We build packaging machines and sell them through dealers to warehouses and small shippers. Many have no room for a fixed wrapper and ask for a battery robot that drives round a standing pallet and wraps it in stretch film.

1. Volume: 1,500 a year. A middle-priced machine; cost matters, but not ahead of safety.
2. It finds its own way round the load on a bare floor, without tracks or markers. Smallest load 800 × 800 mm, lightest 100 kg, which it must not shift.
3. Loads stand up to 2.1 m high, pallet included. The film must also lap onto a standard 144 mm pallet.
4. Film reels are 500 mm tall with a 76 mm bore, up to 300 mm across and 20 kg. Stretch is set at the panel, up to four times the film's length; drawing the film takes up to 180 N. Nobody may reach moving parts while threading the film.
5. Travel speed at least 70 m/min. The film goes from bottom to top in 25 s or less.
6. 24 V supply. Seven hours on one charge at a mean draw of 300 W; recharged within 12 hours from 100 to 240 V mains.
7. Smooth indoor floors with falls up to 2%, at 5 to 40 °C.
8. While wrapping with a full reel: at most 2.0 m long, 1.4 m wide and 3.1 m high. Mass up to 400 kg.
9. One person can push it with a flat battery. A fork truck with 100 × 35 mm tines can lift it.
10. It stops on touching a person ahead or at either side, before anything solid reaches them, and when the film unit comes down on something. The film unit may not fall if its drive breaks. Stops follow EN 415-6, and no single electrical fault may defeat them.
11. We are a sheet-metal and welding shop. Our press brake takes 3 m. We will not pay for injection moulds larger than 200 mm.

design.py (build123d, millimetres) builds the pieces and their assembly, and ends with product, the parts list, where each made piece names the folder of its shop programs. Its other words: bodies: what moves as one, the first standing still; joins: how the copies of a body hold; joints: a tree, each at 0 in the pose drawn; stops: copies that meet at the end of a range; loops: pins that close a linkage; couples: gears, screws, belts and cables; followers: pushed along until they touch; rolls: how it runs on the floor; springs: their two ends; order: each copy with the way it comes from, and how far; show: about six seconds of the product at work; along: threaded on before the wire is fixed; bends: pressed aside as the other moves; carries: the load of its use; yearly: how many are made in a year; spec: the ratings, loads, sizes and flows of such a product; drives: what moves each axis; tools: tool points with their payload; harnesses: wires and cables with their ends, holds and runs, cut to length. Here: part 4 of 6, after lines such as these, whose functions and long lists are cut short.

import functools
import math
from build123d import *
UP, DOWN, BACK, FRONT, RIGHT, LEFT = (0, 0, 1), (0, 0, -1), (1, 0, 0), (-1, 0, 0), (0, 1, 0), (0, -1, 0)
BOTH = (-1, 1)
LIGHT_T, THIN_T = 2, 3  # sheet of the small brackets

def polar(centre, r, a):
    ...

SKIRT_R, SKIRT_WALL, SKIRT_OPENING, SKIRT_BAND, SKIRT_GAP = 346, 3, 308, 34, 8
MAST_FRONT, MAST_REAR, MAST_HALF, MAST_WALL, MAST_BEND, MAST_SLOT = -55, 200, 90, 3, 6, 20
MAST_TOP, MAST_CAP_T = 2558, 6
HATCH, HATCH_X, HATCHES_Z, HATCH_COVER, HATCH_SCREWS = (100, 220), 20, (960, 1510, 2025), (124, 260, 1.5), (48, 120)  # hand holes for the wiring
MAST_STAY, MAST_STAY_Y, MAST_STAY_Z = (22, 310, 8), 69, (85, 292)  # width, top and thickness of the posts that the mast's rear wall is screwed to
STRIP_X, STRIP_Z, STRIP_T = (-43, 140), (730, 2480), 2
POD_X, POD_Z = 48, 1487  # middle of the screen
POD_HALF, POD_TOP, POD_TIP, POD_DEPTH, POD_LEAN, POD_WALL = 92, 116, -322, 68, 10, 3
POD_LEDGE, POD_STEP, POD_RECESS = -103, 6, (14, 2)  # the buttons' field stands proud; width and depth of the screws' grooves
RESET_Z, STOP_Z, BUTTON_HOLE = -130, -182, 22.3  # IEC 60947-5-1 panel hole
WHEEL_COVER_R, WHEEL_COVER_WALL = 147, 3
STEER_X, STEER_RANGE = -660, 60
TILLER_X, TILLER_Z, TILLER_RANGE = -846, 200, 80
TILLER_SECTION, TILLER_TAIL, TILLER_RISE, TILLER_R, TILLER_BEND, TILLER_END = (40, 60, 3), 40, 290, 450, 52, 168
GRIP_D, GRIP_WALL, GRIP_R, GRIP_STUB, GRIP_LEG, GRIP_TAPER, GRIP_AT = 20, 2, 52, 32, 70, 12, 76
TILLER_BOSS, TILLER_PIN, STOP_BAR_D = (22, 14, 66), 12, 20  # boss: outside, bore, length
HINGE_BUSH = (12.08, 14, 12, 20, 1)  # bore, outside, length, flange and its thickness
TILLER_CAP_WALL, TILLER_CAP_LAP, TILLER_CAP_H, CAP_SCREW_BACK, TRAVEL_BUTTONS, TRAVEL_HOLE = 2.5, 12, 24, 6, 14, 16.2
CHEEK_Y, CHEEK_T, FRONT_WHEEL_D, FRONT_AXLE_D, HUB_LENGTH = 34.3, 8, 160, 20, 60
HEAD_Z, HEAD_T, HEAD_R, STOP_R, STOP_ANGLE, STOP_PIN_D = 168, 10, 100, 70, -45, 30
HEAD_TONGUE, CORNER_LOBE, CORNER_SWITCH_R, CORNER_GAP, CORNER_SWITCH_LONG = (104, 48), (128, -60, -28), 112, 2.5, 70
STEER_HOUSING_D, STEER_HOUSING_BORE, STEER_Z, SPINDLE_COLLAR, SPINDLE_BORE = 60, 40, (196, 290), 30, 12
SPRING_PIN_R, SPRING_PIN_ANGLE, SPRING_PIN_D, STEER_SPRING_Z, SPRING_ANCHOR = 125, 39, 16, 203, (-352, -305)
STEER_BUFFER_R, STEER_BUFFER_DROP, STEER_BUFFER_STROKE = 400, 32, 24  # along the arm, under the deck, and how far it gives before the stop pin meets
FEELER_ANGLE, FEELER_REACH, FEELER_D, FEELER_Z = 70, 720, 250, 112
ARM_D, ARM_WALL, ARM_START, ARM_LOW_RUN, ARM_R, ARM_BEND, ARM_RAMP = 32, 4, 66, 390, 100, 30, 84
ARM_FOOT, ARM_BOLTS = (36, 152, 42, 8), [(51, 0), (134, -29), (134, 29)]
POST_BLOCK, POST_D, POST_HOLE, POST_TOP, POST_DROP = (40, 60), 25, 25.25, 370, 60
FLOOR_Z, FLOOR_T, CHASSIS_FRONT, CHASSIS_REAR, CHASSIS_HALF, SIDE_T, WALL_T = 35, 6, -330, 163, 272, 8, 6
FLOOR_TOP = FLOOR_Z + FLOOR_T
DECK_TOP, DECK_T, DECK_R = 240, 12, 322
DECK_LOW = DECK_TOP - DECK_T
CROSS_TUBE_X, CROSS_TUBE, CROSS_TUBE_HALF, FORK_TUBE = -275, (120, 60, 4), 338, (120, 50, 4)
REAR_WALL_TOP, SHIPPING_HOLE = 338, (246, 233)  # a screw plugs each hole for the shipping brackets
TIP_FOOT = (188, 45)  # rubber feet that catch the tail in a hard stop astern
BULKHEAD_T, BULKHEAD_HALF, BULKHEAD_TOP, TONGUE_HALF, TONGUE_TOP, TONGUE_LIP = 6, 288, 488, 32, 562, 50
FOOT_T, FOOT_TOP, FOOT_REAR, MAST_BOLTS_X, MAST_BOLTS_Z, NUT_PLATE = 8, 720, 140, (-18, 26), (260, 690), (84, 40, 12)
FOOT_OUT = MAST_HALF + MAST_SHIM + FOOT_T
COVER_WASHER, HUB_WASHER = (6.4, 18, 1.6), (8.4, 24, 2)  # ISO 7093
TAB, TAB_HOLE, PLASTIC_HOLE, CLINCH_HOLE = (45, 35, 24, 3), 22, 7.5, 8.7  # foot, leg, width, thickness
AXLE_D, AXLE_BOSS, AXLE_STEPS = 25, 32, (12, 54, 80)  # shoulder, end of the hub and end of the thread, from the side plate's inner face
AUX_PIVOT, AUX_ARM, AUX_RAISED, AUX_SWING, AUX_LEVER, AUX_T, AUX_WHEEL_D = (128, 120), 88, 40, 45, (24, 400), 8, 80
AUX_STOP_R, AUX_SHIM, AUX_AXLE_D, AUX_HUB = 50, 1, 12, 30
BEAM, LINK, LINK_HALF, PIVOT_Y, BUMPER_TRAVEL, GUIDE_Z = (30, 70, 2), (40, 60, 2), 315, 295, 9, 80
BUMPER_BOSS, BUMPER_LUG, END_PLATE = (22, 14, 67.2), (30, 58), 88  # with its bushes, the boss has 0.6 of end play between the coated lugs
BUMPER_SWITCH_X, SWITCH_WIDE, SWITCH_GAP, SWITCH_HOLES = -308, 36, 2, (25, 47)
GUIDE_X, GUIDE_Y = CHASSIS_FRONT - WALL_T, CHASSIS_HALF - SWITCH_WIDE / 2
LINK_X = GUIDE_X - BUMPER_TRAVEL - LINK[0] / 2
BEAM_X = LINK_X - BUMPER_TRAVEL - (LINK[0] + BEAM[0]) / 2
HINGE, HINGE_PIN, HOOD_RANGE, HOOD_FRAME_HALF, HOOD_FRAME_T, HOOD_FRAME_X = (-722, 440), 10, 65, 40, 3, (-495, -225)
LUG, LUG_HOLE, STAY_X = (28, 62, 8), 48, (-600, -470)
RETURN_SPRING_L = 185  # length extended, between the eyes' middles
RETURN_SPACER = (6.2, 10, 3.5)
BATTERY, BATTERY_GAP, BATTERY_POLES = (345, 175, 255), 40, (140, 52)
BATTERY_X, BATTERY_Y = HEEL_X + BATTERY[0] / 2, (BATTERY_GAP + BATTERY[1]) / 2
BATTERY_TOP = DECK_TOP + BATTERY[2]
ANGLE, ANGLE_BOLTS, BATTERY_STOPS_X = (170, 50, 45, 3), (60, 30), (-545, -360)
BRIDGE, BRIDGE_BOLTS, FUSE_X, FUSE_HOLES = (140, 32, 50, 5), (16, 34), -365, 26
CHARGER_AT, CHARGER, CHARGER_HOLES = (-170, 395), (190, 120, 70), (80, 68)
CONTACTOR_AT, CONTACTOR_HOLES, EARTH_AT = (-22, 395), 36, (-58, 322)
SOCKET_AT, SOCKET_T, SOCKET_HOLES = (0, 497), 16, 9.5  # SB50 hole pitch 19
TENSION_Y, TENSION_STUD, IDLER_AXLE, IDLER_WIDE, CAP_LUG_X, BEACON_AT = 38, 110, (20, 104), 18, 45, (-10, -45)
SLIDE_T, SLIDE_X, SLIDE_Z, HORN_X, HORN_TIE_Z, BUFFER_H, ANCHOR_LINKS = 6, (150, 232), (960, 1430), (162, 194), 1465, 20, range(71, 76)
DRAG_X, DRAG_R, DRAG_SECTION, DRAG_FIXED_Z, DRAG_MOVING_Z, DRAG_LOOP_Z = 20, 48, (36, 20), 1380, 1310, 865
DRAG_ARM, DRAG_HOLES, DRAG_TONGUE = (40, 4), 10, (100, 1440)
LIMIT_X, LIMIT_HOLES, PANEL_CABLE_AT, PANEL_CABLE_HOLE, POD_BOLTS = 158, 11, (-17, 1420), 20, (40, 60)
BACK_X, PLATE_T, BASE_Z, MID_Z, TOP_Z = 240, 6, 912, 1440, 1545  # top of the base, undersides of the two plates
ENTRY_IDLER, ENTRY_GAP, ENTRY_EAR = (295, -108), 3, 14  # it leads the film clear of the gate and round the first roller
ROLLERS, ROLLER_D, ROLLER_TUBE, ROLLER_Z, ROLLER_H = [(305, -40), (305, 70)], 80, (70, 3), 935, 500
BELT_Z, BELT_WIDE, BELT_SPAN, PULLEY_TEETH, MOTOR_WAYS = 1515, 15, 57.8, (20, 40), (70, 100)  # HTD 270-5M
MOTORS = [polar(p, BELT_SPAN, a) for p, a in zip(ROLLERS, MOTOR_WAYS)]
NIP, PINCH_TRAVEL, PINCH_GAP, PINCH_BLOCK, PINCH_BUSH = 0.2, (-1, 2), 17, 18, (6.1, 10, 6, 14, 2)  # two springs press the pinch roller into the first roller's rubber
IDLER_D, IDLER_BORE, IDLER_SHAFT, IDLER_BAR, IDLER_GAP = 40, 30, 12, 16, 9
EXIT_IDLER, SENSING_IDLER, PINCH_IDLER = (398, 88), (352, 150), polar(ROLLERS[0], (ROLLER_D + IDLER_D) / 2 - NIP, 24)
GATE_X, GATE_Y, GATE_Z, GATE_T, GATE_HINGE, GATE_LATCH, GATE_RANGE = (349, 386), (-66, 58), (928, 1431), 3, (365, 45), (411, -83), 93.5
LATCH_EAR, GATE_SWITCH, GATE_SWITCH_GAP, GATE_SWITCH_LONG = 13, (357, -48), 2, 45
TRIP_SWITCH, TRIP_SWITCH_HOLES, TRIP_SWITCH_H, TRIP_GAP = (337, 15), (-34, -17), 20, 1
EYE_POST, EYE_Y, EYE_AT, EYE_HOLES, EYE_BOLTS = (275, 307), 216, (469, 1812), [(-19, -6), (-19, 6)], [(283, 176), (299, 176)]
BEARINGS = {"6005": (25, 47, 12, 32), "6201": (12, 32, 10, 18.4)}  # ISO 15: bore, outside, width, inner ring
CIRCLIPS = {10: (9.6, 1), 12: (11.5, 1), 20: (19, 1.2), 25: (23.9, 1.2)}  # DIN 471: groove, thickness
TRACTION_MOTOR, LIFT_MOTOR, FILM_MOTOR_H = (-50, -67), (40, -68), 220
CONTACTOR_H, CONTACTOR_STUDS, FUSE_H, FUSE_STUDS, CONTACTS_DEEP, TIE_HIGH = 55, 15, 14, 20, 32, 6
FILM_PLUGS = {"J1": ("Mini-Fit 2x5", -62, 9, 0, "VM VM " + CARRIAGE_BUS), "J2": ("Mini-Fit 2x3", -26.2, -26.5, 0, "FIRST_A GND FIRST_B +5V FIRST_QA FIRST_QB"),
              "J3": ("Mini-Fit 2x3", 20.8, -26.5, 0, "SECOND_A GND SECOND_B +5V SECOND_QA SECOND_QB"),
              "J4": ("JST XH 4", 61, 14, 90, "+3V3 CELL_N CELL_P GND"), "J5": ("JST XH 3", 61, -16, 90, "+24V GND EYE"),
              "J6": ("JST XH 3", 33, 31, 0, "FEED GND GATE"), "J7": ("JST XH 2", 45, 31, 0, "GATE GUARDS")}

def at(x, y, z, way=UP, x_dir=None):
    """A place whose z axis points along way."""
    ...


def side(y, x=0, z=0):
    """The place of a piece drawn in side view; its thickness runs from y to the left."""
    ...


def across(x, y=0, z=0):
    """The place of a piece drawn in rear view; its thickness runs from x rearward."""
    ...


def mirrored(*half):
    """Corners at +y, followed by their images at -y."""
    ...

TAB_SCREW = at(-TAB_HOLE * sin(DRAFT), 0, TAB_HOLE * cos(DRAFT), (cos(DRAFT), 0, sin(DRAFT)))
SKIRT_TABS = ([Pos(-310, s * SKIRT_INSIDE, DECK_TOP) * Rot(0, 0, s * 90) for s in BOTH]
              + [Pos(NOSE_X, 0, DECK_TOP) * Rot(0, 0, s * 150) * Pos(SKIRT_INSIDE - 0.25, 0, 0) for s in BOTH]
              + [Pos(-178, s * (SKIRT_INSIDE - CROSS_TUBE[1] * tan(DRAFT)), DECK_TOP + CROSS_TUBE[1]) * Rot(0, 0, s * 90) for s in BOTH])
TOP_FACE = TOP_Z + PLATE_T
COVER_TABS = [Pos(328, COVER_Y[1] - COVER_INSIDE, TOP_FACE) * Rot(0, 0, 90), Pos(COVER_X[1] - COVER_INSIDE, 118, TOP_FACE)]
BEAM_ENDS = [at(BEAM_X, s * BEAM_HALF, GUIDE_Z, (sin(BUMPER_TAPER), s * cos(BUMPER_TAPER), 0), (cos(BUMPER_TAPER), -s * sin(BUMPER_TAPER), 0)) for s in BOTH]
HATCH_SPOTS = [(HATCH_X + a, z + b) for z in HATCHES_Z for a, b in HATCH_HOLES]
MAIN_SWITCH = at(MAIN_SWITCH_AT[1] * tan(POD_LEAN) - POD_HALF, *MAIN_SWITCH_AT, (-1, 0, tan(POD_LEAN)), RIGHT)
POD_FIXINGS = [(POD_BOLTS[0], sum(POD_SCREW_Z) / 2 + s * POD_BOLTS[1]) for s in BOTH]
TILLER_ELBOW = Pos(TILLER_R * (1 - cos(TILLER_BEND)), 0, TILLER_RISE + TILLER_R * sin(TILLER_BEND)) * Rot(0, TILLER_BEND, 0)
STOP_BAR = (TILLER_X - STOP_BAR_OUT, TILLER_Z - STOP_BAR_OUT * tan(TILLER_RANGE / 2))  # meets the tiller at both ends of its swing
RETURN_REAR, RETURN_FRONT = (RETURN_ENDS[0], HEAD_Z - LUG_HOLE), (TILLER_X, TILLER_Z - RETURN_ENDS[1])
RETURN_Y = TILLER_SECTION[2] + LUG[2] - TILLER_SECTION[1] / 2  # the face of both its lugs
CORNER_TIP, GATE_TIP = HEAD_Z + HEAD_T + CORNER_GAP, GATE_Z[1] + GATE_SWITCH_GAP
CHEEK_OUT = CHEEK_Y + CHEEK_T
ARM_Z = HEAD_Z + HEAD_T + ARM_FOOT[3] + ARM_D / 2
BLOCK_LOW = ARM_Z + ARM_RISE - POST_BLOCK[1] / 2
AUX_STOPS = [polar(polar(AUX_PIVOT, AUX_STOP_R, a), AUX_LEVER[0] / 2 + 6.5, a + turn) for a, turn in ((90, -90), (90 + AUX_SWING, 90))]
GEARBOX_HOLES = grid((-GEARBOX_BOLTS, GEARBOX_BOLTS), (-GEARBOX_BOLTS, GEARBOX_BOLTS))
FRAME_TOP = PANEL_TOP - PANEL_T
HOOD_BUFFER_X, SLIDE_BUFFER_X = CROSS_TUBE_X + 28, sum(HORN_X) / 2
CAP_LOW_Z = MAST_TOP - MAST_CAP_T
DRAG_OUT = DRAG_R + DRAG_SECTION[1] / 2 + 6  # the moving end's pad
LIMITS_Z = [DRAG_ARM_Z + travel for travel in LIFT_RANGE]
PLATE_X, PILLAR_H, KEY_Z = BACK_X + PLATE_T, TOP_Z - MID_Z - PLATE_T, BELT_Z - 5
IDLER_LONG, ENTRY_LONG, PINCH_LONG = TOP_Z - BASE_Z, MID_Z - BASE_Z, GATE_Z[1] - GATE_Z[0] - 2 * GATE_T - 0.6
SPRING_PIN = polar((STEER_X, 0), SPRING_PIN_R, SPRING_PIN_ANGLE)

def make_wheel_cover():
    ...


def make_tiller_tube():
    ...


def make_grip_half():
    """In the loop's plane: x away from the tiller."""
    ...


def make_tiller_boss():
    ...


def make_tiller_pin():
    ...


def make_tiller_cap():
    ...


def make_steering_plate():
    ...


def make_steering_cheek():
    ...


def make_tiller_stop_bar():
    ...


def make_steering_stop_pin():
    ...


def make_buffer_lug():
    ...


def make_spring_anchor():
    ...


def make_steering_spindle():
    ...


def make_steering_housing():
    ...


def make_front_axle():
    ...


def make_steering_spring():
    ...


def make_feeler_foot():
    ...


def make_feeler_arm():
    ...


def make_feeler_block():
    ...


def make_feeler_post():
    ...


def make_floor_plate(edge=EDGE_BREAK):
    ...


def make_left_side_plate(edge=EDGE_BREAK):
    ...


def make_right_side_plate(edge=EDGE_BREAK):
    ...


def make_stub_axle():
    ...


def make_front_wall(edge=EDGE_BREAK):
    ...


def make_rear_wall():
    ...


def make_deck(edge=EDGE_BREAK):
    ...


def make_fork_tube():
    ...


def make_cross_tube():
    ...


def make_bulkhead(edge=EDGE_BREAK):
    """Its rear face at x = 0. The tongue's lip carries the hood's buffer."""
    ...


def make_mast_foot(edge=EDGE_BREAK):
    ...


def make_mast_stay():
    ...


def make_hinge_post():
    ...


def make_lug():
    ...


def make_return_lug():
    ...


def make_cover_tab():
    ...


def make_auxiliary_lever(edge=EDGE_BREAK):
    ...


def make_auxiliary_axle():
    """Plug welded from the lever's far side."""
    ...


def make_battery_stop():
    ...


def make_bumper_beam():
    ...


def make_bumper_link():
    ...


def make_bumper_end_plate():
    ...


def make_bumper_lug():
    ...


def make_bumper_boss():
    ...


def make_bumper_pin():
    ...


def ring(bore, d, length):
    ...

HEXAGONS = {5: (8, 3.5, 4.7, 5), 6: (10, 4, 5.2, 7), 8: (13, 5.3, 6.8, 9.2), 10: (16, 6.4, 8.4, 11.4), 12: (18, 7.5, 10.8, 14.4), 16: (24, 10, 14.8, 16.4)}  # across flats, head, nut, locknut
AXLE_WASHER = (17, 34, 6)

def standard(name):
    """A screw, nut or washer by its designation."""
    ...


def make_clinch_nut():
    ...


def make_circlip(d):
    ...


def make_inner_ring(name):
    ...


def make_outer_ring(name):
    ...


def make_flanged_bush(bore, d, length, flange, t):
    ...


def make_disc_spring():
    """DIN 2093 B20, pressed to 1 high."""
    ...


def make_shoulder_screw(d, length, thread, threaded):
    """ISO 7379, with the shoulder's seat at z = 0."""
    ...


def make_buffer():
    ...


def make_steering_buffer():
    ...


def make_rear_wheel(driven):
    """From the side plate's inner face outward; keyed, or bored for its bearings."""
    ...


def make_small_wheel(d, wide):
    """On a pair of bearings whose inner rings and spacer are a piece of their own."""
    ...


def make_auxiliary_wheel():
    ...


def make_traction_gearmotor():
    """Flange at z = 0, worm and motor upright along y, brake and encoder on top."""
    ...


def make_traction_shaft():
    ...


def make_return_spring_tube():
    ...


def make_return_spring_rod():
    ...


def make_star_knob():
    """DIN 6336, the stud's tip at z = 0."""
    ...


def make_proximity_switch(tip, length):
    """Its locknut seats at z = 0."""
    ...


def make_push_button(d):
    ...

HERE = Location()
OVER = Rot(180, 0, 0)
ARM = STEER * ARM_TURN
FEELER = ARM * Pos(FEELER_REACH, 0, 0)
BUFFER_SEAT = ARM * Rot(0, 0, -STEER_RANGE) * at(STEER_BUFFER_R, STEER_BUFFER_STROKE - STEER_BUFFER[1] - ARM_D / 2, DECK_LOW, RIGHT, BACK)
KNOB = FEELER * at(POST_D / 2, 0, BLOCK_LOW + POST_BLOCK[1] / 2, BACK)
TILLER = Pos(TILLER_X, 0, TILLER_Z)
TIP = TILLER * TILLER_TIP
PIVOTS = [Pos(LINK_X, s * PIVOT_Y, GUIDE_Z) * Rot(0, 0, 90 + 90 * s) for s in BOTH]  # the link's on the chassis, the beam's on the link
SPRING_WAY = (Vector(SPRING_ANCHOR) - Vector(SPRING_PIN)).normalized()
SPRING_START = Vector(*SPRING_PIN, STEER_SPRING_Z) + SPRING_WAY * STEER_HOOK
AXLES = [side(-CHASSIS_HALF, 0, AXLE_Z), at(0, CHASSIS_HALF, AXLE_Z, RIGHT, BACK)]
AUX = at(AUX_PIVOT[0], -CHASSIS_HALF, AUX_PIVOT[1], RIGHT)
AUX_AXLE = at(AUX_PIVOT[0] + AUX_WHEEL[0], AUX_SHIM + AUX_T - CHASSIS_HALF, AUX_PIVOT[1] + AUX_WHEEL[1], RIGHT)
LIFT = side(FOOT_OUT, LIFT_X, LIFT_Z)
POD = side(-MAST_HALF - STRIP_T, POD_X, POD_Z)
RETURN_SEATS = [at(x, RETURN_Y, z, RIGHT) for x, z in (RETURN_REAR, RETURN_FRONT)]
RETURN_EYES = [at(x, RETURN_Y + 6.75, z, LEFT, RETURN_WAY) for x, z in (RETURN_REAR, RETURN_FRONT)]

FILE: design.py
BATTERIES = [Pos(BATTERY_X, s * BATTERY_Y, DECK_TOP) * Rot(0, 0, 90 + 90 * s) for s in BOTH]
UNITS = [Pos(x, y, z) for z in (BASE_Z, MID_Z + PLATE_T) for x, y in ROLLERS]
ROLLER_PULLEYS = [Pos(x, y, BELT_Z - 18) for x, y in ROLLERS]
MOTOR_PULLEYS = [Pos(x, y, BELT_Z + 18) * OVER for x, y in MOTORS]
# both ends of the exit, sensing, pinch and entry rollers' shafts, looking inward
IDLER_ENDS = [p for spot, low, high in ((EXIT_IDLER, BASE_Z, TOP_Z), (SENSING_IDLER, BASE_Z, TOP_Z), (PINCH_IDLER, GATE_Z[0] + GATE_T, GATE_Z[0] + GATE_T + PINCH_LONG), (ENTRY_IDLER, BASE_Z, MID_Z))
              for p in (Pos(*spot, low), Pos(*spot, high) * OVER)]
IDLER_SEATS = [p * Pos(0, 0, gap) for ends, gap in ((IDLER_ENDS[:4], IDLER_GAP), (IDLER_ENDS[4:6], PINCH_GAP), (IDLER_ENDS[6:], ENTRY_GAP)) for p in ends]
SKIRT_SEATS = [p * TAB_SCREW * Pos(0, 0, SKIRT_WALL + (0.25 if k in (2, 3) else 0)) for k, p in enumerate(SKIRT_TABS)]
CLINCH_SEATS = [p * TAB_SCREW * Pos(0, 0, -TAB[3]) * OVER for p in SKIRT_TABS + COVER_TABS] + [POD * Pos(x, y, -STRIP_T - MAST_WALL) * OVER for x, y in POD_FIXINGS]
CELL = Pos(*SENSING_IDLER, TOP_FACE)
EYE = side(EYE_Y + 3, *EYE_AT)

# name: copies, designation; screws through ABS have a nylon patch, since liquid thread lock cracks it
FASTENERS = {
    "Bumper switch screw": (4, "ISO4762 M4x25 with thread lock"), "Lever stop screw": (2, "ISO4762 M8x8 with thread lock"), "Gearbox bolt": (4, "ISO4017 M8x20 with thread lock"),
    "Wheel cover screw": (2, "ISO7380 M8x16 with nylon patch"), "Pawl pivot nut": (1, "ISO4032 M8"), "Earth stud": (1, "ISO4026 M5x20"), "Earth nut": (2, "ISO4032 M5"),
    "Feeler arm bolt": (3, "ISO4017 M8x20 with thread lock"), "Tiller cap screw": (2, "ISO7380 M3x6"), "Bumper pin screw": (4, "ISO4017 M6x20 with thread lock"), "Rod washer": (4, "ISO7089 M12"),
    "Bumper screw": (4, "ISO7380 M6x12 with nylon patch"), "Bumper cap screw": (4, "ISO7380 M6x20"), "Bumper cap nut": (4, "ISO7040 M6"), "Skirt screw": (6, "ISO7380 M6x12 with nylon patch"),
    "Mast bolt": (8, "ISO4017 M12x30"), "Mast stay screw": (4, "ISO7380 M8x12 with thread lock"), "Lift gearmotor bolt": (4, "ISO4017 M8x20 with thread lock"), "Sprocket screw": (1, "ISO4762 M6x16 with thread lock"),
    "Mast cap screw": (2, "ISO7380 M6x12"), "Tensioning nut": (2, "ISO4032 M8"), "Tensioning locknut": (2, "ISO4032 M8"), "Hatch screw": (len(HATCH_SPOTS), "ISO7380 M4x8"), "Rear wall screw": (2, "ISO7380 M8x12 with thread lock"),
    "Guide block screw": (4, "ISO4762 M6x90"), "Guide block washer": (8, "ISO7089 M6"), "Guide block nut": (4, "ISO7040 M6"), "Keeper screw": (2, "ISO4762 M6x16 with thread lock"),
    "Catch spring screw": (1, "ISO4017 M6x40 with thread lock"), "Catch spring nut": (1, "ISO7040 M6"), "Catch finger screw": (1, "ISO4017 M6x40 with thread lock"),
    "Drag chain screw": (4, "ISO7380 M5x10"), "Limit switch screw": (4, "ISO7380 M4x10"),
    "Pod bracket screw": (2, "ISO7380 M6x12"), "Pod weld nut": (4, "ISO4032 M5"), "Pod screw": (4, "ISO7380 M5x10"), "Screen screw": (4, "ISO7380 M4x8"),
    "Carriage bolt": (4, "ISO4017 M8x25"), "Carriage nut": (4, "ISO7040 M8"), "Plate screw": (4, "ISO7380 M6x12 with thread lock"),
    "Bearing unit screw": (8, "ISO7380 M6x12 with thread lock"), "Pillar screw": (4, "ISO7380 M6x20 with thread lock"),
    "Guard screw": (2, "ISO7380 M6x12"), "Idler screw": (5, "ISO7380 M6x20 with thread lock"), "Gate rod screw": (2, "ISO7380 M6x20 with thread lock"), "Pinch shaft screw": (2, "ISO7380 M6x20 with thread lock"),
    "Pulley set screw": (4, "ISO4026 M5x8 with thread lock"), "Film motor screw": (8, "ISO4017 M5x12 with thread lock"), "Film motor washer": (8, "ISO7089 M5"),
    "Spindle screw": (2, "ISO7380 M10x25 with thread lock"), "Pinch spring screw": (2, "ISO7380 M6x12 with thread lock"), "Trip switch screw": (2, "ISO4762 M4x25 with thread lock"),
    "Load cell screw": (2, "ISO4762 M6x30"), "Sensing shaft screw": (1, "ISO4762 M6x40"), "Photocell bracket screw": (2, "ISO7380 M5x8 with thread lock"), "Photocell screw": (2, "ISO7380 M4x10 with thread lock"),
    "Cover screw": (2, "ISO7380 M6x12 with nylon patch"), "Main board screw": (6, "ISO4762 M3x6"), "Film board screw": (6, "ISO4762 M3x6"),
    "Charger screw": (4, "ISO7380 M5x8"), "Contactor screw": (2, "ISO7380 M5x8"), "Socket screw": (2, "ISO4762 M3x20"), "Fuse holder screw": (2, "ISO7380 M5x8"),
    "Battery angle screw": (4, "ISO7380 M6x12"), "Bridge screw": (2, "ISO7380 M6x12"),
}


def copies(piece, spots):
    return [spot * piece for spot in spots]


def fasteners(name, spots):
    return copies(standard(FASTENERS[name][1]), spots)


# ======== Wiring
# Two 12 V batteries in series, with a 50 A fuse between them, feed the main board with 40 A at most: its MOSFET bridges drive traction and lift from VM, behind the contactor.
# Traction takes VM through a 20 A fuse, the lift and the film board through 15 A each. Each bridge has a shunt, by which its controller limits the motor's current.
# +24V, behind 3 A and the key switch, feeds screen, switches and each board's 12 V, 5 V and 3.3 V converters.
# Stop chain: +24V, the stop button's first contact, both bumper switches and the stop relay feed contactor and brake. The relay holds itself through that chain,
# the gate switch, the trip switch and the stop button's second contact; once it has dropped, only the reset button pulls it in.
FRONT_WALL, LEFT_WALL, TUBE_TOP, TUBE_REAR = MAST_FRONT + MAST_WALL, MAST_WALL - MAST_HALF, DECK_TOP + CROSS_TUBE[1], CROSS_TUBE_X + CROSS_TUBE[0]
# tie mounts: copy, body, spot on its face, the face's normal, the bundle's way and diameter
TIES = {
    "bridge": ("Battery bridge-1", "frame", (-409, 0, BATTERY_TOP + BRIDGE[3]), UP, LEFT, 7.4),
    **{f"traction {k + 1}": ("Cross tube-1", "frame", (-180, y, TUBE_TOP), UP, LEFT, 9.7) for k, y in enumerate((50, -110))},
    "bumper 1": ("Cross tube-1", "frame", (-170, 245, TUBE_TOP), UP, BACK, 10),
    **{f"bumper {k + 2}": ("Cross tube-1", "frame", (TUBE_REAR, y, 265), BACK, LEFT, 5) for k, y in enumerate((150, -10, -170))},
    "deck 1": ("Cross tube-1", "frame", (-250, 305, TUBE_TOP), UP, FRONT, 9),
    **{f"deck {k + 2}": ("Deck-1", "frame", (x, y, DECK_TOP), UP, way, 9) for k, (x, y, way) in enumerate(((-420, 290, FRONT), (-585, 228, (-2, -1, 0)), (-655, 120, LEFT)))},
    "cheek": ("Steering cheek-2", "steering", (-715, CHEEK_Y, 120), LEFT, FRONT, 4.8),
    "tiller": ("Tiller tube-1", "tiller", (TILLER_X + 3, TILLER_SECTION[1] / 2 - TILLER_SECTION[2], TILLER_Z - TILLER_TAIL + 10), LEFT, UP, 4.8),
    **{f"mast {k + 1}": ("Left mast half-1", "frame", (FRONT_WALL, -14, z), BACK, UP, d) for k, (z, d) in enumerate(((570, 13.5), (830, 13.5), (1090, 13.5), (1350, 13.5), (1620, 7), (1890, 7), (2160, 7), (2420, 4)))},
    **{name: ("Left mast half-1", "frame", (x, LEFT_WALL, LIMITS_Z[k]), RIGHT, BACK, 4.3) for name, x, k in (("low", 70, 0), ("high 1", 0, 1), ("high 2", 80, 1))},
    **{f"riser {k + 1}": ("Right mast half-1", "frame", (FRONT_WALL, 14, z), BACK, UP, 11) for k, z in enumerate((570, 850, 1130, 1400))},
    "arm": ("Drag arm-1", "lift", (DRAG_TONGUE[0], -DRAG_OUT, DRAG_TONGUE[1]), RIGHT, BACK, 11),
    "carriage": ("Motor plate-1", "lift", (276, -38, TOP_FACE), UP, (3, -1, 0), 11),
    **{f"eye {k + 1}": ("Photocell bracket-1", "lift", (x, EYE_Y + THIN_T, z), RIGHT, way, 4.3) for k, (x, z, way) in enumerate(((400, EYE_AT[1], FRONT), (291, 1750, DOWN), (291, 1580, DOWN)))},
    **{f"trip {k + 1}": ("Carriage frame-1", "lift", (PLATE_X, 172, z), BACK, UP, 4.2) for k, z in enumerate((1020, 1250, 1480))},
}


def ties_on(body):
    return [f"Tie mount-{k + 1}" for k, (_, owner, *_) in enumerate(TIES.values()) if owner == body]


def through_hatch(x, y, z):
    """The way from a spot in the mast out through the nearest hand hole."""
    return [[HATCH_X - x, -y, min(HATCHES_Z, key=lambda hatch: abs(hatch - z)) - z], [0, 200, 0]]


def put_ties(*on, out=None):
    """Each mount is pressed onto its face; out is its way out of a tube, or gives it."""
    return [{"put": [f"Tie mount-{k + 1}"], **({"path": [[4 * v for v in normal], *(out(*spot) if callable(out) else [out])]} if out else {"from": list(normal), "travel": 30})}
            for k, (copy, _, spot, normal, *_) in enumerate(TIES.values()) if copy in on]


def harness(name, after, ends, runs, holds=None, **conductors):
    """Adds the ties that the runs name."""
    named = [stop for run in runs for stop in (run["via"] if isinstance(run, dict) else run)]
    ties = {key: {"tie": f"Tie mount-{k + 1}", "at": list(Vector(spot) + Vector(normal) * (TIE_HIGH + d / 2)), "along": list(Vector(way).normalized())}
            for k, (key, (_, _, spot, normal, way, d)) in enumerate(TIES.items()) if key in named}
    return {"name": name, "after": after, "ends": ends, "holds": {**ties, **(holds or {})}, "runs": runs, **conductors}


def socket(ref, on="Main board-1", **more):
    return {"board": on, "ref": ref, **more}


def wire_end(on, by, spot, out, **more):
    return {"on": on, "by": by, "at": list(spot), "out": list(out), **more}


def breakout(spot, way, **more):
    return {"at": list(spot), "along": list(way), **more}


def cable(kind, start, end, cores, amps=0.1):
    """cores: net, pin, pin and colour of each."""
    return {"kind": kind, "from": start, "to": end, "cores": [[*core.split(), amps] for core in cores.split(", ")]}


def pole(k, s):
    """Battery k's rear (s = 1) or front pole."""
    return wire_end(f"Battery lid-{k}", "ring M8", (BATTERY_X + s * BATTERY_POLES[0], BOTH[k - 1] * (BATTERY_Y + BATTERY_POLES[1]), BATTERY_TOP + 12), (-s, 0, 0), row=UP)


def motor_lead(name, after, net, amps, plug, lead, *way):
    """Two motor wires and the encoder's screened cable on one six-way plug."""
    return harness(name, after, {"board": plug, "motor": lead}, [{"via": ["board", *way, "motor"], "cover": "sleeve"}],
                   wires=[[f"{net}_A", "board.1", "motor.1", "AWG16 red", amps], [f"{net}_B", "board.3", "motor.3", "AWG16 black", amps]],
                   cables=[cable("4x0.14 screened cable", "board", "motor", f"GND 2 2 white, +5V 4 4 brown, {net}_QA 5 5 green, {net}_QB 6 6 yellow")])


FILM_DRIVES = ("Infeed", "Film")
IN_BAY, ON_BATTERIES, ON_CARRIAGE = "Main board screw-6", "Fuse holder screw-2", "Film board screw-6"
SOCKET_X, STUD_X, STUD_Z, POD_FACE_Y = CROSS_TUBE_X + SOCKET_T / 2, CROSS_TUBE_X + CONTACTOR_H, CONTACTOR_AT[1] + 10, POD_WALL - MAST_HALF - STRIP_T - POD_DEPTH
HARNESSES = [
    *[harness(f"Battery link {k}", ON_BATTERIES, {"pole": pole(k, 1), "fuse": wire_end("Fuse holder-1", "ring M5", (FUSE_X, s * FUSE_STUDS, BATTERY_TOP + BRIDGE[3] + FUSE_H), (0, s, 0), row=UP)},
              [["pole", 155, [-360, s * 125, 513], "fuse"]], wires=[[f"MID_{k}", "pole.1", "fuse.1", "16 mm2 flex blue", 40]]) for k, s in zip((1, 2), BOTH)],
    harness("Battery leads", ON_BATTERIES, {"plug": wire_end("Battery socket-1", "SB50", (SOCKET_X + 0.5, 24, SOCKET_AT[1]), RIGHT, row=UP), "plus": pole(2, -1), "minus": pole(1, -1)},
            [["plug", 105, [-268, 100, 505], "fork"], ["fork", 290, [-380, 140, 528], [-480, 160, 510], "plus"], ["fork", 200, [-385, 105, 528], [-409, 50, 512], "bridge", 295, [-425, -100, 512], [-490, -158, 508], "minus"]],
            {"fork": breakout((-310, 122, 526), FRONT)}, wires=[["BAT", "plug.1", "plus.1", "16 mm2 flex red", 40], ["GND", "plug.2", "minus.1", "16 mm2 flex black", 40]]),
    harness("Supply", IN_BAY, {"socket": wire_end("Battery socket-1", "lead", (SOCKET_X, -24, SOCKET_AT[1]), LEFT, row=UP, pitch=16), "board": socket("J1", out=LEFT)},
            [["socket", 230, [-250, -62, 492], [-222, -35, 475], [-225, 5, 445], [-245, 22, 405], "board"]], wires=[["BAT", "socket.1", "board.1", "16 mm2 flex red", 40], ["GND", "socket.2", "board.2", "16 mm2 flex black", 40]]),

    harness("Contactor", IN_BAY, {"board": socket("J11", out=LEFT), **{name: wire_end("Contactor-1", "ring M6", (STUD_X, CONTACTOR_AT[0] + s * CONTACTOR_STUDS, STUD_Z), DOWN, row=BACK) for name, s in zip(("out", "in"), BOTH)}},
            [["board", 42, "fork"], ["fork", 180, [-218, 8, 322], "in"], ["fork", 155, [-215, -8, 316], "out"]], {"fork": breakout((-238, 20, 354), (0.5, -0.1, -0.85))},
            wires=[["BAT", "board.1", "in.1", "16 mm2 flex red", 40], ["VM", "board.2", "out.1", "16 mm2 flex orange", 40]]),
    harness("Contactor coil", IN_BAY, {"board": socket("J8"), "coil": wire_end("Contactor-1", "spade 4.8", (-258, CONTACTOR_AT[0], CONTACTOR_AT[1] + 27), UP, row=RIGHT, pitch=12)},
            [["board", 130, [-232, 45, 462], [-255, 0, 466], "coil"]], wires=[["SAFE", "board.1", "coil.1", "AWG20 red", 0.3], ["COIL", "board.2", "coil.2", "AWG20 blue", 0.3]]),
    harness("Charger", IN_BAY, {"board": socket("J2"), "charger": wire_end("Charger-1", "lead", (CROSS_TUBE_X + CHARGER[2], -90, 430), BACK)},
            [{"via": ["board", 220, [-190, 45, 430], [-165, -20, 428], [-172, -75, 430], "charger"], "cover": "sleeve"}],
            wires=[[net, f"board.{k + 1}", f"charger.{k + 1}", size, amps]
                   for k, (net, size, amps) in enumerate((("GND", "2.5 mm2 black", 12), ("CHARGE", "2.5 mm2 red", 12), ("+24V", "1.5 mm2 brown", 0.1), ("CHARGING", "1.5 mm2 white", 0.1)))]),
    harness("Earth", IN_BAY, {"charger": wire_end("Charger-1", "lead", (CROSS_TUBE_X + 30, CHARGER_AT[0] + CHARGER[0] / 2, 390), RIGHT),
                              "stud": wire_end("Earth stud-1", "ring M5", (CROSS_TUBE_X + HEXAGONS[5][2], *EARTH_AT), UP, row=BACK)},
            [["charger", 72, [-255, -58, 372], "stud"]], wires=[["PE", "charger.1", "stud.1", "1.5 mm2 flex green-yellow"]]),
    harness("Traction", IN_BAY, {"power": socket("J3"), "signal": socket("J4"), "motor": wire_end("Traction gearmotor-1", "lead", (TRACTION_MOTOR[0] - 68, -CHASSIS_HALF - TRACTION_MOTOR[1], 345), FRONT)},
            [["power", 105, [-195, 100, 325], "traction 1"], ["signal", 150, [-185, 120, 325], "traction 1"], {"via": ["traction 1", 162, "traction 2", 150, [-172, -185, 335], "motor"], "cover": "sleeve"}],
            wires=[["DRIVE_A", "power.1", "motor.1", "AWG12 red", 15], ["DRIVE_B", "power.2", "motor.2", "AWG12 black", 15], ["SAFE", "signal.1", "motor.3", "AWG20 red", 0.6], ["BRAKE", "signal.2", "motor.4", "AWG20 blue", 0.6]],
            cables=[cable("4x0.14 screened cable", "signal", "motor", "+5V 3 5 brown, GND 4 6 white, DRIVE_QA 5 7 green, DRIVE_QB 6 8 yellow")]),
    motor_lead("Lift", IN_BAY, "LIFT", 10.4, socket("J5", amps=11), wire_end("Lift gearmotor-1", "lead", (LIFT * Pos(-220, *LIFT_MOTOR)).position, FRONT), 135, [-180, 181, 350]),  # Mini-Fit Plus HCS contacts
    harness("Bumper switches", IN_BAY, {"board": socket("J9"), **{name: wire_end(f"Bumper switch-{k + 1}", "lead", (BUMPER_SWITCH_X + 54, BOTH[k] * GUIDE_Y, GUIDE_Z + 15), UP) for k, name in enumerate(("left", "right"))}},
            [["board", 95, "bumper 1", 315, [-128, 252, 270], [-150, 254, 190], [-235, 254, 150], "right"], ["bumper 1", 140, [-130, 215, 280], "bumper 2", 162, "bumper 3", 162, "bumper 4", 280, [-140, -235, 225], [-175, -252, 175], [-235, -254, 150], "left"]],
            cables=[cable("2x0.5 cable", "board", "left", "STOP 1 1 brown, LINK 3 2 blue", 0.9), cable("2x0.5 cable", "board", "right", "LINK 2 1 brown, BUMPER 4 2 blue", 0.9)]),
    harness("Steering", IN_BAY, {"board": socket("J10"), "corner": wire_end("Corner switch-1", "lead", (STEER_X, -CORNER_SWITCH_R, CORNER_TIP + CORNER_SWITCH_LONG), UP),
                                 "strip": breakout((TIP * Pos(0, 0, -45)).position, TIP.z_axis.direction, by="strip", body="tiller"),
                                 **{name: wire_end(f"Travel button-{k + 1}", "solder", (TIP * Pos(0, BOTH[k] * TRAVEL_BUTTONS, TILLER_CAP_H - 14)).position, -TIP.z_axis.direction, row=RIGHT, pitch=6)
                                    for k, name in enumerate(("ahead", "astern"))}},
            [["board", 215, [-200, 270, 410], [-195, 298, 340], "deck 1", 195, [-330, 294, 288], "deck 2", 182, "deck 3", 145, [-646, 187, 251], "deck 4", 320, [-643, 55, 305], [-637, 0, 312], [-645, -70, 318], [-658, -110, 295], "corner"],
             ["deck 4", 450, [-650, 70, 300], [-650, 35, 352], [STEER_X, 0, 315], [STEER_X, 0, 230], [STEER_X, 0, 160], [-682, 15, 124], "cheek", 185, [-810, 22, 118], "tiller"],
             ["tiller", 850, [TILLER_X + 14, 18, TILLER_Z], [TILLER_X, 0, TILLER_Z + TILLER_RISE], list((TILLER * Pos(TILLER_R, 0, TILLER_RISE) * Rot(0, TILLER_BEND / 2, 0) * Pos(-TILLER_R, 0, 0)).position),
                      list((TILLER * TILLER_ELBOW).position), "strip"], ["strip", 60, "ahead"], ["strip", 60, "astern"]],
            cables=[cable("3x0.25 cable", "board", "corner", "+24V 1 1 brown, GND 2 3 blue, CORNER 3 4 black"), cable("4x0.25 robot cable", "board", "strip", "+24V 4 1 brown, AHEAD 5 2 green, +24V 6 3 white, ASTERN 7 4 yellow")],
            wires=[["+24V", "strip.1", "ahead.1", "0.25 mm2 brown", 0.1], ["AHEAD", "strip.2", "ahead.2", "0.25 mm2 green"], ["+24V", "strip.3", "astern.1", "0.25 mm2 white", 0.1], ["ASTERN", "strip.4", "astern.2", "0.25 mm2 yellow"]]),
    harness("Mast", "Mast strip-1",
            {"board": socket("J7", after=IN_BAY), "screen": wire_end("Touch screen-1", "pluggable 3.81 4", (POD_X + 40, POD_FACE_Y + 16, POD_Z + 50), RIGHT, row=BACK, exit=DOWN), "beacon": wire_end("Beacon-1", "lead", (*BEACON_AT, MAST_TOP - 14), DOWN),
             "strip": breakout((PANEL_CABLE_AT[0], -122, PANEL_CABLE_AT[1]), LEFT, by="strip"), "key": wire_end("Key contacts-1", "ferrule", (POD * MAIN_SWITCH * Pos(-15, 0, -27)).position, DOWN, row=RIGHT, pitch=14),
             **{name: wire_end(f"{name.title()} contacts-1", "ferrule", (POD_X - 15, POD_FACE_Y - POD_STEP + 24, POD_Z + z), FRONT, row=UP, pitch=8) for name, z in (("reset", RESET_Z), ("stop", STOP_Z))},
             **{f"limit {k + 1}": wire_end(f"Limit switch-{k + 1}", "lead", (LIMIT_X - 20, LEFT_WALL + 8, z), FRONT) for k, z in enumerate(LIMITS_Z)}},
            [{"via": ["board", 270, [-160, 70, 440], [-90, 20, 410], [MAST_FRONT, 15, 405], "fork", 178, [-18, -20, 480], "mast 1", 262, "mast 2", 262, "mast 3", 262, "mast 4"], "cover": "sleeve"},
             ["mast 4", 272, "mast 5", 272, "mast 6", 272, "mast 7", 262, "mast 8", 180, "beacon"],
             ["fork", 170, [-15, -55, 425], [15, -79, 445], "low", 71, "limit 1"], ["mast 7", 132, [-35, -52, 2222], "high 1", 80.5, "high 2", 58.5, "limit 2"],
             ["mast 4", 135, [-30, -42, 1410], [PANEL_CABLE_AT[0], -MAST_HALF, PANEL_CABLE_AT[1]], "pod"], ["pod", 215, [10, -128, 1425], [75, -125, 1440], "screen"], ["pod", 128, [-17, -116, 1450], "key"],
             ["pod", 22.2, "strip"], ["strip", 88, "reset"], ["strip", 142, "stop"]],
            {"fork": breakout((-28, 0, 410), (0.7, -0.5, 0.4)), "pod": breakout((PANEL_CABLE_AT[0], -100, PANEL_CABLE_AT[1]), LEFT)},
            cables=[cable("4x0.25 screened cable", "board", "screen", "+24V 3 1 brown, GND 12 2 white, CANH 14 3 yellow, CANL 15 4 green", 0.2),
                    cable("8x0.25 cable", "board", "strip", "+24V 2 1 brown, STOP 9 2 white, +24V 4 3 yellow, RESET 16 4 green, +24V 21 5 pink, GND 10 6 grey, RETURN 22 7 red, GND 20 8 blue", 0.9),
                    cable("3x0.25 cable", "board", "limit 1", "+24V 5 1 brown, GND 13 3 blue, LOW 17 4 black"), cable("3x0.25 cable", "board", "limit 2", "+24V 6 1 brown, GND 8 3 blue, HIGH 18 4 black"),
                    cable("2x0.25 cable", "board", "beacon", "+24V 7 1 brown, BEACON 19 2 white")],
            wires=[["KEY", "board.1", "key.1", "AWG20 red", 1.8], ["+24V", "board.11", "key.2", "AWG20 brown", 1.8],
                   ["+24V", "strip.1", "stop.1", "0.25 mm2 brown", 0.9], ["STOP", "strip.2", "stop.2", "0.25 mm2 white", 0.9], ["+24V", "strip.3", "reset.1", "0.25 mm2 yellow", 0.1], ["RESET", "strip.4", "reset.2", "0.25 mm2 green"],
                   ["+24V", "strip.5", "reset.3", "0.25 mm2 pink", 0.02], ["GND", "strip.6", "reset.4", "0.25 mm2 grey", 0.02],
                   ["RETURN", "strip.7", "stop.3", "0.25 mm2 red", 0.02], ["GND", "strip.8", "stop.4", "0.25 mm2 blue", 0.02]]),
    harness("Carriage", "Drag chain screw-2", {"board": socket("J6", after=IN_BAY), "film": socket("J1", "Film board-1", after=IN_BAY)},
            [{"via": ["board", 370, [-160, 80, 410], [-95, 40, 425], [MAST_FRONT, 35, 432], [-25, 22, 475], "riser 1", 282, "riser 2", 282, "riser 3", 272, "riser 4", 145, [-10, 34, 1450], "fixed"], "cover": "sleeve"},
             {"via": ["fixed", 1150, [DRAG_X, DRAG_R, DRAG_LOOP_Z], [DRAG_X, 0, DRAG_LOOP_Z - DRAG_R], [DRAG_X, -DRAG_R, DRAG_LOOP_Z], "moving"], "chain": True},
             {"via": ["moving", 165, [35, -53, 1412], "arm", 102, "horn", 180, [218, -8, 1478], [229, -14, 1520], [245, -25, 1558], "carriage", 205, [330, -50, 1585], [352, -50, 1625], [385, -50, 1625], "film"], "cover": "sleeve"}],
            {"fixed": breakout((DRAG_X, DRAG_R + 5, DRAG_FIXED_Z + 16), DOWN, tie="Fixed chain bracket-1"), "moving": breakout((DRAG_X, -DRAG_R - 5, DRAG_MOVING_Z + 16), DOWN, tie="Moving chain bracket-1"),
             "horn": breakout((SLIDE_BUFFER_X, -9, HORN_TIE_Z), BACK, tie="Slide web-1")},
            wires=[[net, f"board.{k + 1}", f"film.{k + 1}", f"AWG16 flex {colour}", 6.5] for k, (net, colour) in enumerate([("VM_FILM>VM", "red")] * 2 + [("GND", "black")] * 2)],
            cables=[cable("4x0.25 screened robot cable", "board", "film", "+24V 6 6 brown, GND 7 7 white, CANH 8 8 yellow, CANL 9 9 green"),
                    cable("2x0.25 robot cable", "board", "film", "FEED 10 10 brown, GUARDS 5 5 white")]),
    *[motor_lead(f"Film motor {k + 1}", ON_CARRIAGE, net, 8.3, socket(f"J{k + 2}", "Film board-1", keyed="by a coloured housing"), wire_end(f"{FILM_DRIVES[k]} gearmotor-1", "lead", (x + 32, y, TOP_FACE + 150), BACK), length, via)
      for k, (net, (x, y), length, via) in enumerate(zip(("FIRST", "SECOND"), MOTORS, (175, 220), ([415, -5, 1680], [405, 75, 1680])))],
    harness("Load cell", ON_CARRIAGE, {"board": socket("J4", "Film board-1"), "cell": wire_end("Load cell-1", "lead", (CELL * Pos(60, -9, 12)).position, LEFT)},
            [{"via": ["board", 115, [392, 85, 1598], [408, 112, 1572], "cell"], "cover": "twisted"}],
            wires=[[net, f"board.{k + 1}", f"cell.{k + 1}", f"AWG26 {colour}", 0.01] for k, (net, colour) in enumerate(zip(FILM_PLUGS["J4"][4].split(), ("red", "white", "green", "black")))]),
    harness("Photocell", ON_CARRIAGE, {"board": socket("J5", "Film board-1"), "eye": wire_end("Photocell-1", "lead", (EYE * Pos(-27, 0, -10)).position, FRONT)},
            [["eye", 44, "eye 1", 155, [310, 227, 1802], "eye 2", 172, "eye 3", 375, [300, 226, 1532], [335, 212, 1512], [365, 199, 1545], [372, 185, 1600], [408, 95, 1618], "board"]],
            cables=[cable("3x0.25 cable", "board", "eye", "+24V 1 1 brown, GND 2 3 blue, EYE 3 4 black")]),
    harness("Gate switch", ON_CARRIAGE, {"board": socket("J6", "Film board-1", fitted_in_place=True, keyed="by a coloured housing"),
                                         "gate": wire_end("Gate switch-1", "lead", (*GATE_SWITCH, GATE_TIP + GATE_SWITCH_LONG), UP)},
            [["gate", 228, [*GATE_SWITCH, TOP_FACE], [362, -30, 1590], [370, 15, 1612], "board"]],
            cables=[cable("3x0.25 cable", "board", "gate", "FEED 1 1 brown, GND 2 3 blue, GATE 3 4 black")]),
    harness("Trip switch", ON_CARRIAGE, {"board": socket("J7", "Film board-1"), "plate": wire_end("Trip switch-1", "lead", (TRIP_SWITCH[0] - 42, TRIP_SWITCH[1], BASE_Z + TRIP_SWITCH_H / 2), FRONT)},
            [["plate", 245, [266, 25, 924], [256, 80, 935], [255, 160, 965], "trip 1", 232, "trip 2", 232, "trip 3", 350,
              [263, 199, 1532], [265, 199, 1562], [300, 185, 1605], [345, 150, 1612], [366, 80, 1615], "board"]],
            cables=[cable("2x0.25 cable", "board", "plate", "GATE 1 1 brown, GUARDS 2 2 blue")]),
]


if __name__ == "__main__":
    clip10, clip12, clip20, clip25 = [make_circlip(d) for d in CIRCLIPS]
    assembly = Compound(children=[
        Pos(0, 0, FLOOR_Z) * make_floor_plate(),  # Floor plate-1
        side(-CHASSIS_HALF) * make_left_side_plate(),  # Left side plate-1
        side(CHASSIS_HALF + SIDE_T) * make_right_side_plate(),  # Right side plate-1
        across(GUIDE_X) * make_front_wall(),  # Front wall-1
        *copies(make_rear_wall(), [at(CHASSIS_REAR, 0, 0, FRONT, LEFT), across(CHASSIS_REAR - WALL_T)]),  # Rear wall
        *copies(make_fork_tube(), [Pos(CHASSIS_FRONT, s * (FOOT_OUT + FORK_TUBE[0] / 2), FLOOR_TOP + FORK_TUBE[1] / 2) for s in BOTH]),  # Fork tube
        *copies(make_mast_foot(), [side(FOOT_T - FOOT_OUT), side(FOOT_OUT)]),  # Mast foot
        *copies(make_mast_stay(), [across(MAST_REAR - MAST_WALL - MAST_STAY[2], s * MAST_STAY_Y) for s in BOTH]),  # Mast stay
        *fasteners("Rear wall screw", [across(CHASSIS_REAR, s * SHIPPING_HOLE[0], SHIPPING_HOLE[1]) for s in BOTH]),  # Rear wall screw
        AXLES[1] * make_stub_axle(),  # Stub axle-1
        Pos(0, 0, DECK_LOW) * make_deck(),  # Deck-1
        Pos(STEER_X, 0, STEER_Z[0]) * make_steering_housing(),  # Steering housing-1
        Pos(*polar((STEER_X, 0), STOP_R, STOP_ANGLE), DECK_LOW) * OVER * make_steering_stop_pin(),  # Steering stop pin-1
        BUFFER_SEAT * Pos(0, 0, -DECK_T) * make_buffer_lug(),  # Buffer lug-1
        BUFFER_SEAT * Pos(0, STEER_BUFFER_DROP, 0) * make_steering_buffer(),  # Steering buffer-1
        *copies(make_spring_anchor(), [Pos(*SPRING_ANCHOR, DECK_LOW) * OVER, Pos(*SPRING_PIN, HEAD_Z + HEAD_T)]),  # Spring anchor
        Pos(CROSS_TUBE_X + CROSS_TUBE[0] / 2, -CROSS_TUBE_HALF, DECK_TOP + CROSS_TUBE[1] / 2) * Rot(0, 0, 90) * make_cross_tube(),  # Cross tube-1
        Pos(CROSS_TUBE_X, 0, 0) * make_bulkhead(),  # Bulkhead-1
        *copies(make_hinge_post(), [side(-HOOD_FRAME_HALF - 1), side(HOOD_FRAME_HALF + 1 + WALL_T)]),  # Hinge post
        *copies(make_lug(), [side(5 + LUG[2], STAY_X[0], DECK_TOP)] + [side(*p) * Rot(0, 0, 180) for p in ((5 + LUG[2], STAY_X[1], FRAME_TOP - HOOD_FRAME_T),
                (MAST_WALL + LUG[2] - MAST_HALF, CAP_LUG_X, CAP_LOW_Z), (MAST_HALF - MAST_WALL, CAP_LUG_X, CAP_LOW_Z))]),  # Lug
        *copies(make_return_lug(), [side(RETURN_Y, x, z + LUG_HOLE) * Rot(0, 0, 180) for x, z in (RETURN_REAR, RETURN_FRONT)]),  # Return lug
        *copies(make_cover_tab(), SKIRT_TABS + COVER_TABS),  # Cover tab
        *copies(make_clinch_nut(), CLINCH_SEATS),  # Clinch nut
        *copies(make_battery_stop(), [across(x, 0, DECK_TOP) for x in BATTERY_STOPS_X]),  # Battery stop
        *copies(make_buffer(), [Pos(SLIDE_BUFFER_X, 0, FLOOR_TOP), Pos(HOOD_BUFFER_X, 0, TONGUE_TOP), Pos(SLIDE_BUFFER_X, 0, CAP_LOW_Z) * OVER]
                + [Pos(x, y, FLOOR_Z) * OVER for x, y in mirrored(TIP_FOOT)]),  # Rubber buffer

        AXLES[0] * make_traction_gearmotor(),  # Traction gearmotor-1
        AXLES[0] * make_traction_shaft(),  # Traction shaft-1
        *fasteners("Gearbox bolt", [AXLES[0] * Pos(x, y, SIDE_T) for x, y in GEARBOX_HOLES]),  # Gearbox bolt
        AXLES[0] * make_rear_wheel(True),  # Drive wheel-1
        AXLES[1] * make_rear_wheel(False),  # Free wheel-1
        AXLES[1] * Pos(0, 0, AXLE_STEPS[0]) * ring(AXLE_D, 34, AXLE_STEPS[1] - AXLE_STEPS[0]),  # Free wheel bearings-1
        *copies(ring(*AXLE_WASHER), [p * Pos(0, 0, AXLE_STEPS[1]) for p in AXLES]),  # Wheel washer
        *copies(standard("ISO7042 M16"), [p * Pos(0, 0, AXLE_STEPS[1] + AXLE_WASHER[2]) for p in AXLES]),  # Wheel nut
        *copies(make_wheel_cover(), [p * Pos(0, 0, AXLE_STEPS[2]) for p in AXLES]),  # Wheel cover
        *copies(ring(*HUB_WASHER), [p * Pos(0, 0, AXLE_STEPS[2] + WHEEL_COVER_WALL) for p in AXLES]),  # Wheel cover washer
        *fasteners("Wheel cover screw", [p * Pos(0, 0, AXLE_STEPS[2] + WHEEL_COVER_WALL + HUB_WASHER[2]) for p in AXLES]),  # Wheel cover screw
        AUX * ring(10.1, 16, AUX_SHIM),  # Lever shim-1
        side(AUX_SHIM + AUX_T - CHASSIS_HALF, *AUX_PIVOT) * make_auxiliary_lever(),  # Auxiliary lever-1
        AUX * Pos(0, 0, AUX_SHIM + AUX_T) * make_disc_spring(),  # Lever disc spring-1
        AUX * make_shoulder_screw(10, 10, 8, 13),  # Lever pivot screw-1
        *fasteners("Lever stop screw", [at(x, -CHASSIS_HALF, z, RIGHT) for x, z in AUX_STOPS]),  # Lever stop screw
        AUX_AXLE * make_auxiliary_wheel(),  # Auxiliary wheel-1
        AUX_AXLE * make_auxiliary_axle(),  # Auxiliary axle-1
        AUX_AXLE * Pos(0, 0, AUX_HUB + 0.35) * clip12,  # Auxiliary circlip-1

        Pos(STEER_X, 0, HEAD_Z) * make_steering_plate(),  # Steering plate-1
        Pos(STEER_X, 0, HEAD_Z) * make_steering_spindle(),  # Steering spindle-1
        *copies(make_steering_cheek(), [side(-CHEEK_Y, STEER_X), side(CHEEK_OUT, STEER_X)]),  # Steering cheek
        side(CHEEK_Y, *STOP_BAR) * make_tiller_stop_bar(),  # Tiller stop bar-1
        *copies(make_outer_ring("6005"), [Pos(STEER_X, 0, STEER_Z[0]), Pos(STEER_X, 0, STEER_Z[1]) * OVER]),  # Steering bearing outer ring
        *copies(make_inner_ring("6005"), [Pos(STEER_X, 0, STEER_Z[0]), Pos(STEER_X, 0, STEER_Z[1]) * OVER]),  # Steering bearing inner ring
        Pos(STEER_X, 0, STEER_Z[0] + BEARINGS["6005"][2]) * ring(25.2, 31, 70),  # Steering spacer-1
        Pos(STEER_X, 0, STEER_Z[1] + 0.25) * clip25,  # Spindle circlip-1
        *copies(make_flanged_bush(10, SPINDLE_BORE, 7, 18, 1), [Pos(STEER_X, 0, HEAD_Z) * OVER, Pos(STEER_X, 0, STEER_Z[1] + 6), Pos(*GATE_SWITCH, TOP_FACE)]),  # Cable bush
        side(0, STEER_X, FRONT_WHEEL_D / 2) * make_front_axle(),  # Front axle-1
        *copies(make_small_wheel(FRONT_WHEEL_D, 50), [at(STEER_X, s * (CHEEK_OUT + 0.2), FRONT_WHEEL_D / 2, (0, s, 0)) for s in BOTH]),  # Front wheel
        *copies(ring(FRONT_AXLE_D, 28, HUB_LENGTH), [at(STEER_X, s * (CHEEK_OUT + 0.2), FRONT_WHEEL_D / 2, (0, s, 0)) for s in BOTH]),  # Front wheel bearings
        *copies(clip20, [at(STEER_X, s * (CHEEK_OUT + HUB_LENGTH + 0.45), FRONT_WHEEL_D / 2, (0, s, 0)) for s in BOTH]),  # Front axle circlip
        at(*SPRING_START, SPRING_WAY) * make_steering_spring(),  # Steering spring-1
        Pos(STEER_X, -CORNER_SWITCH_R, DECK_TOP) * make_proximity_switch(CORNER_TIP - DECK_TOP, CORNER_SWITCH_LONG),  # Corner switch-1

        TILLER * make_tiller_tube(),  # Tiller tube-1
        TILLER * side(TILLER_BOSS[2] / 2) * make_tiller_boss(),  # Tiller boss-1
        *copies(make_grip_half(), [TILLER * TILLER_ELBOW * at(0, s * TILLER_SECTION[1] / 2, GRIP_AT, BACK, (0, s, 0)) for s in BOTH]),  # Grip half
        *copies(make_flanged_bush(*HINGE_BUSH), [TILLER * at(0, s * TILLER_BOSS[2] / 2, 0, (0, s, 0)) for s in BOTH]),  # Tiller bush
        TILLER * side(0) * make_tiller_pin(),  # Tiller pin-1
        *copies(clip12, [TILLER * at(0, s * (CHEEK_OUT + 0.55), 0, (0, s, 0)) for s in BOTH]),  # Tiller circlip
        RETURN_EYES[0] * make_return_spring_tube(),  # Return spring tube-1
        RETURN_EYES[1] * Pos(-RETURN_SPRING_L, 0, 0) * make_return_spring_rod(),  # Return spring rod-1
        *copies(ring(*RETURN_SPACER), RETURN_SEATS),  # Return spring spacer
        *copies(make_shoulder_screw(6, 10, 5, 9.5), RETURN_SEATS),  # Return spring screw
        TIP * make_tiller_cap(),  # Tiller cap-1
        *fasteners("Tiller cap screw", [TIP * at(0, s * (TILLER_SECTION[1] / 2 + TILLER_CAP_WALL + 0.25), -CAP_SCREW_BACK, (0, s, 0)) for s in BOTH]),  # Tiller cap screw
        *copies(make_push_button(16), [TIP * Pos(0, s * TRAVEL_BUTTONS, TILLER_CAP_H) for s in BOTH]),  # Travel button
        *copies(ring(16, 21, 3), [TIP * Pos(0, s * TRAVEL_BUTTONS, TILLER_CAP_H - TILLER_CAP_WALL) * OVER for s in BOTH]),  # Travel button nut

        ARM * Pos(0, 0, HEAD_Z + HEAD_T) * make_feeler_foot(),  # Feeler foot-1
        ARM * side(0, ARM_START, ARM_Z) * make_feeler_arm(),  # Feeler arm-1
        *fasteners("Feeler arm bolt", [ARM * Pos(x, y, ARM_Z - ARM_D / 2) for x, y in ARM_BOLTS]),  # Feeler arm bolt
        FEELER * Pos(0, 0, BLOCK_LOW) * make_feeler_block(),  # Feeler block-1
        KNOB * make_star_knob(),  # Star knob-1
        FEELER * Pos(0, 0, FEELER_Z) * make_feeler_post(),  # Feeler post-1
        FEELER * Pos(0, 0, FEELER_Z) * make_small_wheel(FEELER_D, 54),  # Feeler wheel-1
        FEELER * Pos(0, 0, FEELER_Z) * ring(20, 28, HUB_LENGTH),  # Feeler wheel bearings-1
        FEELER * Pos(0, 0, FEELER_Z - 1.45) * clip20,  # Feeler wheel circlip-1
        FEELER * Pos(0, 0, BLOCK_LOW + POST_BLOCK[1] + POST_DROP + 0.05) * clip25,  # Feeler post circlip-1

        *copies(make_bumper_lug(), [p * turn * Pos(0, 0, BEAM[1] / 2) for p in PIVOTS for turn in (OVER, HERE)]),  # Bumper lug
        *copies(make_bumper_pin(), [p * Pos(0, 0, -BEAM[1] / 2) for p in PIVOTS]),  # Bumper pin
        *fasteners("Bumper pin screw", [p * turn * Pos(0, 0, BEAM[1] / 2 + WALL_T) for p in PIVOTS for turn in (OVER, HERE)]),  # Bumper pin screw
        Pos(LINK_X, 0, GUIDE_Z) * Rot(0, 0, 90) * make_bumper_link(),  # Bumper link-1
        *copies(make_bumper_boss(), [p * Pos(0, 0, -BUMPER_BOSS[2] / 2) for p in PIVOTS]),  # Bumper boss
        *copies(make_flanged_bush(*HINGE_BUSH), [p * turn * Pos(0, 0, BUMPER_BOSS[2] / 2) for p in PIVOTS for turn in (OVER, HERE)]),  # Bumper bush
        Pos(BEAM_X, 0, GUIDE_Z) * Rot(0, 0, 90) * make_bumper_beam(),  # Bumper beam-1
        *copies(make_bumper_end_plate(), BEAM_ENDS),  # Bumper end plate
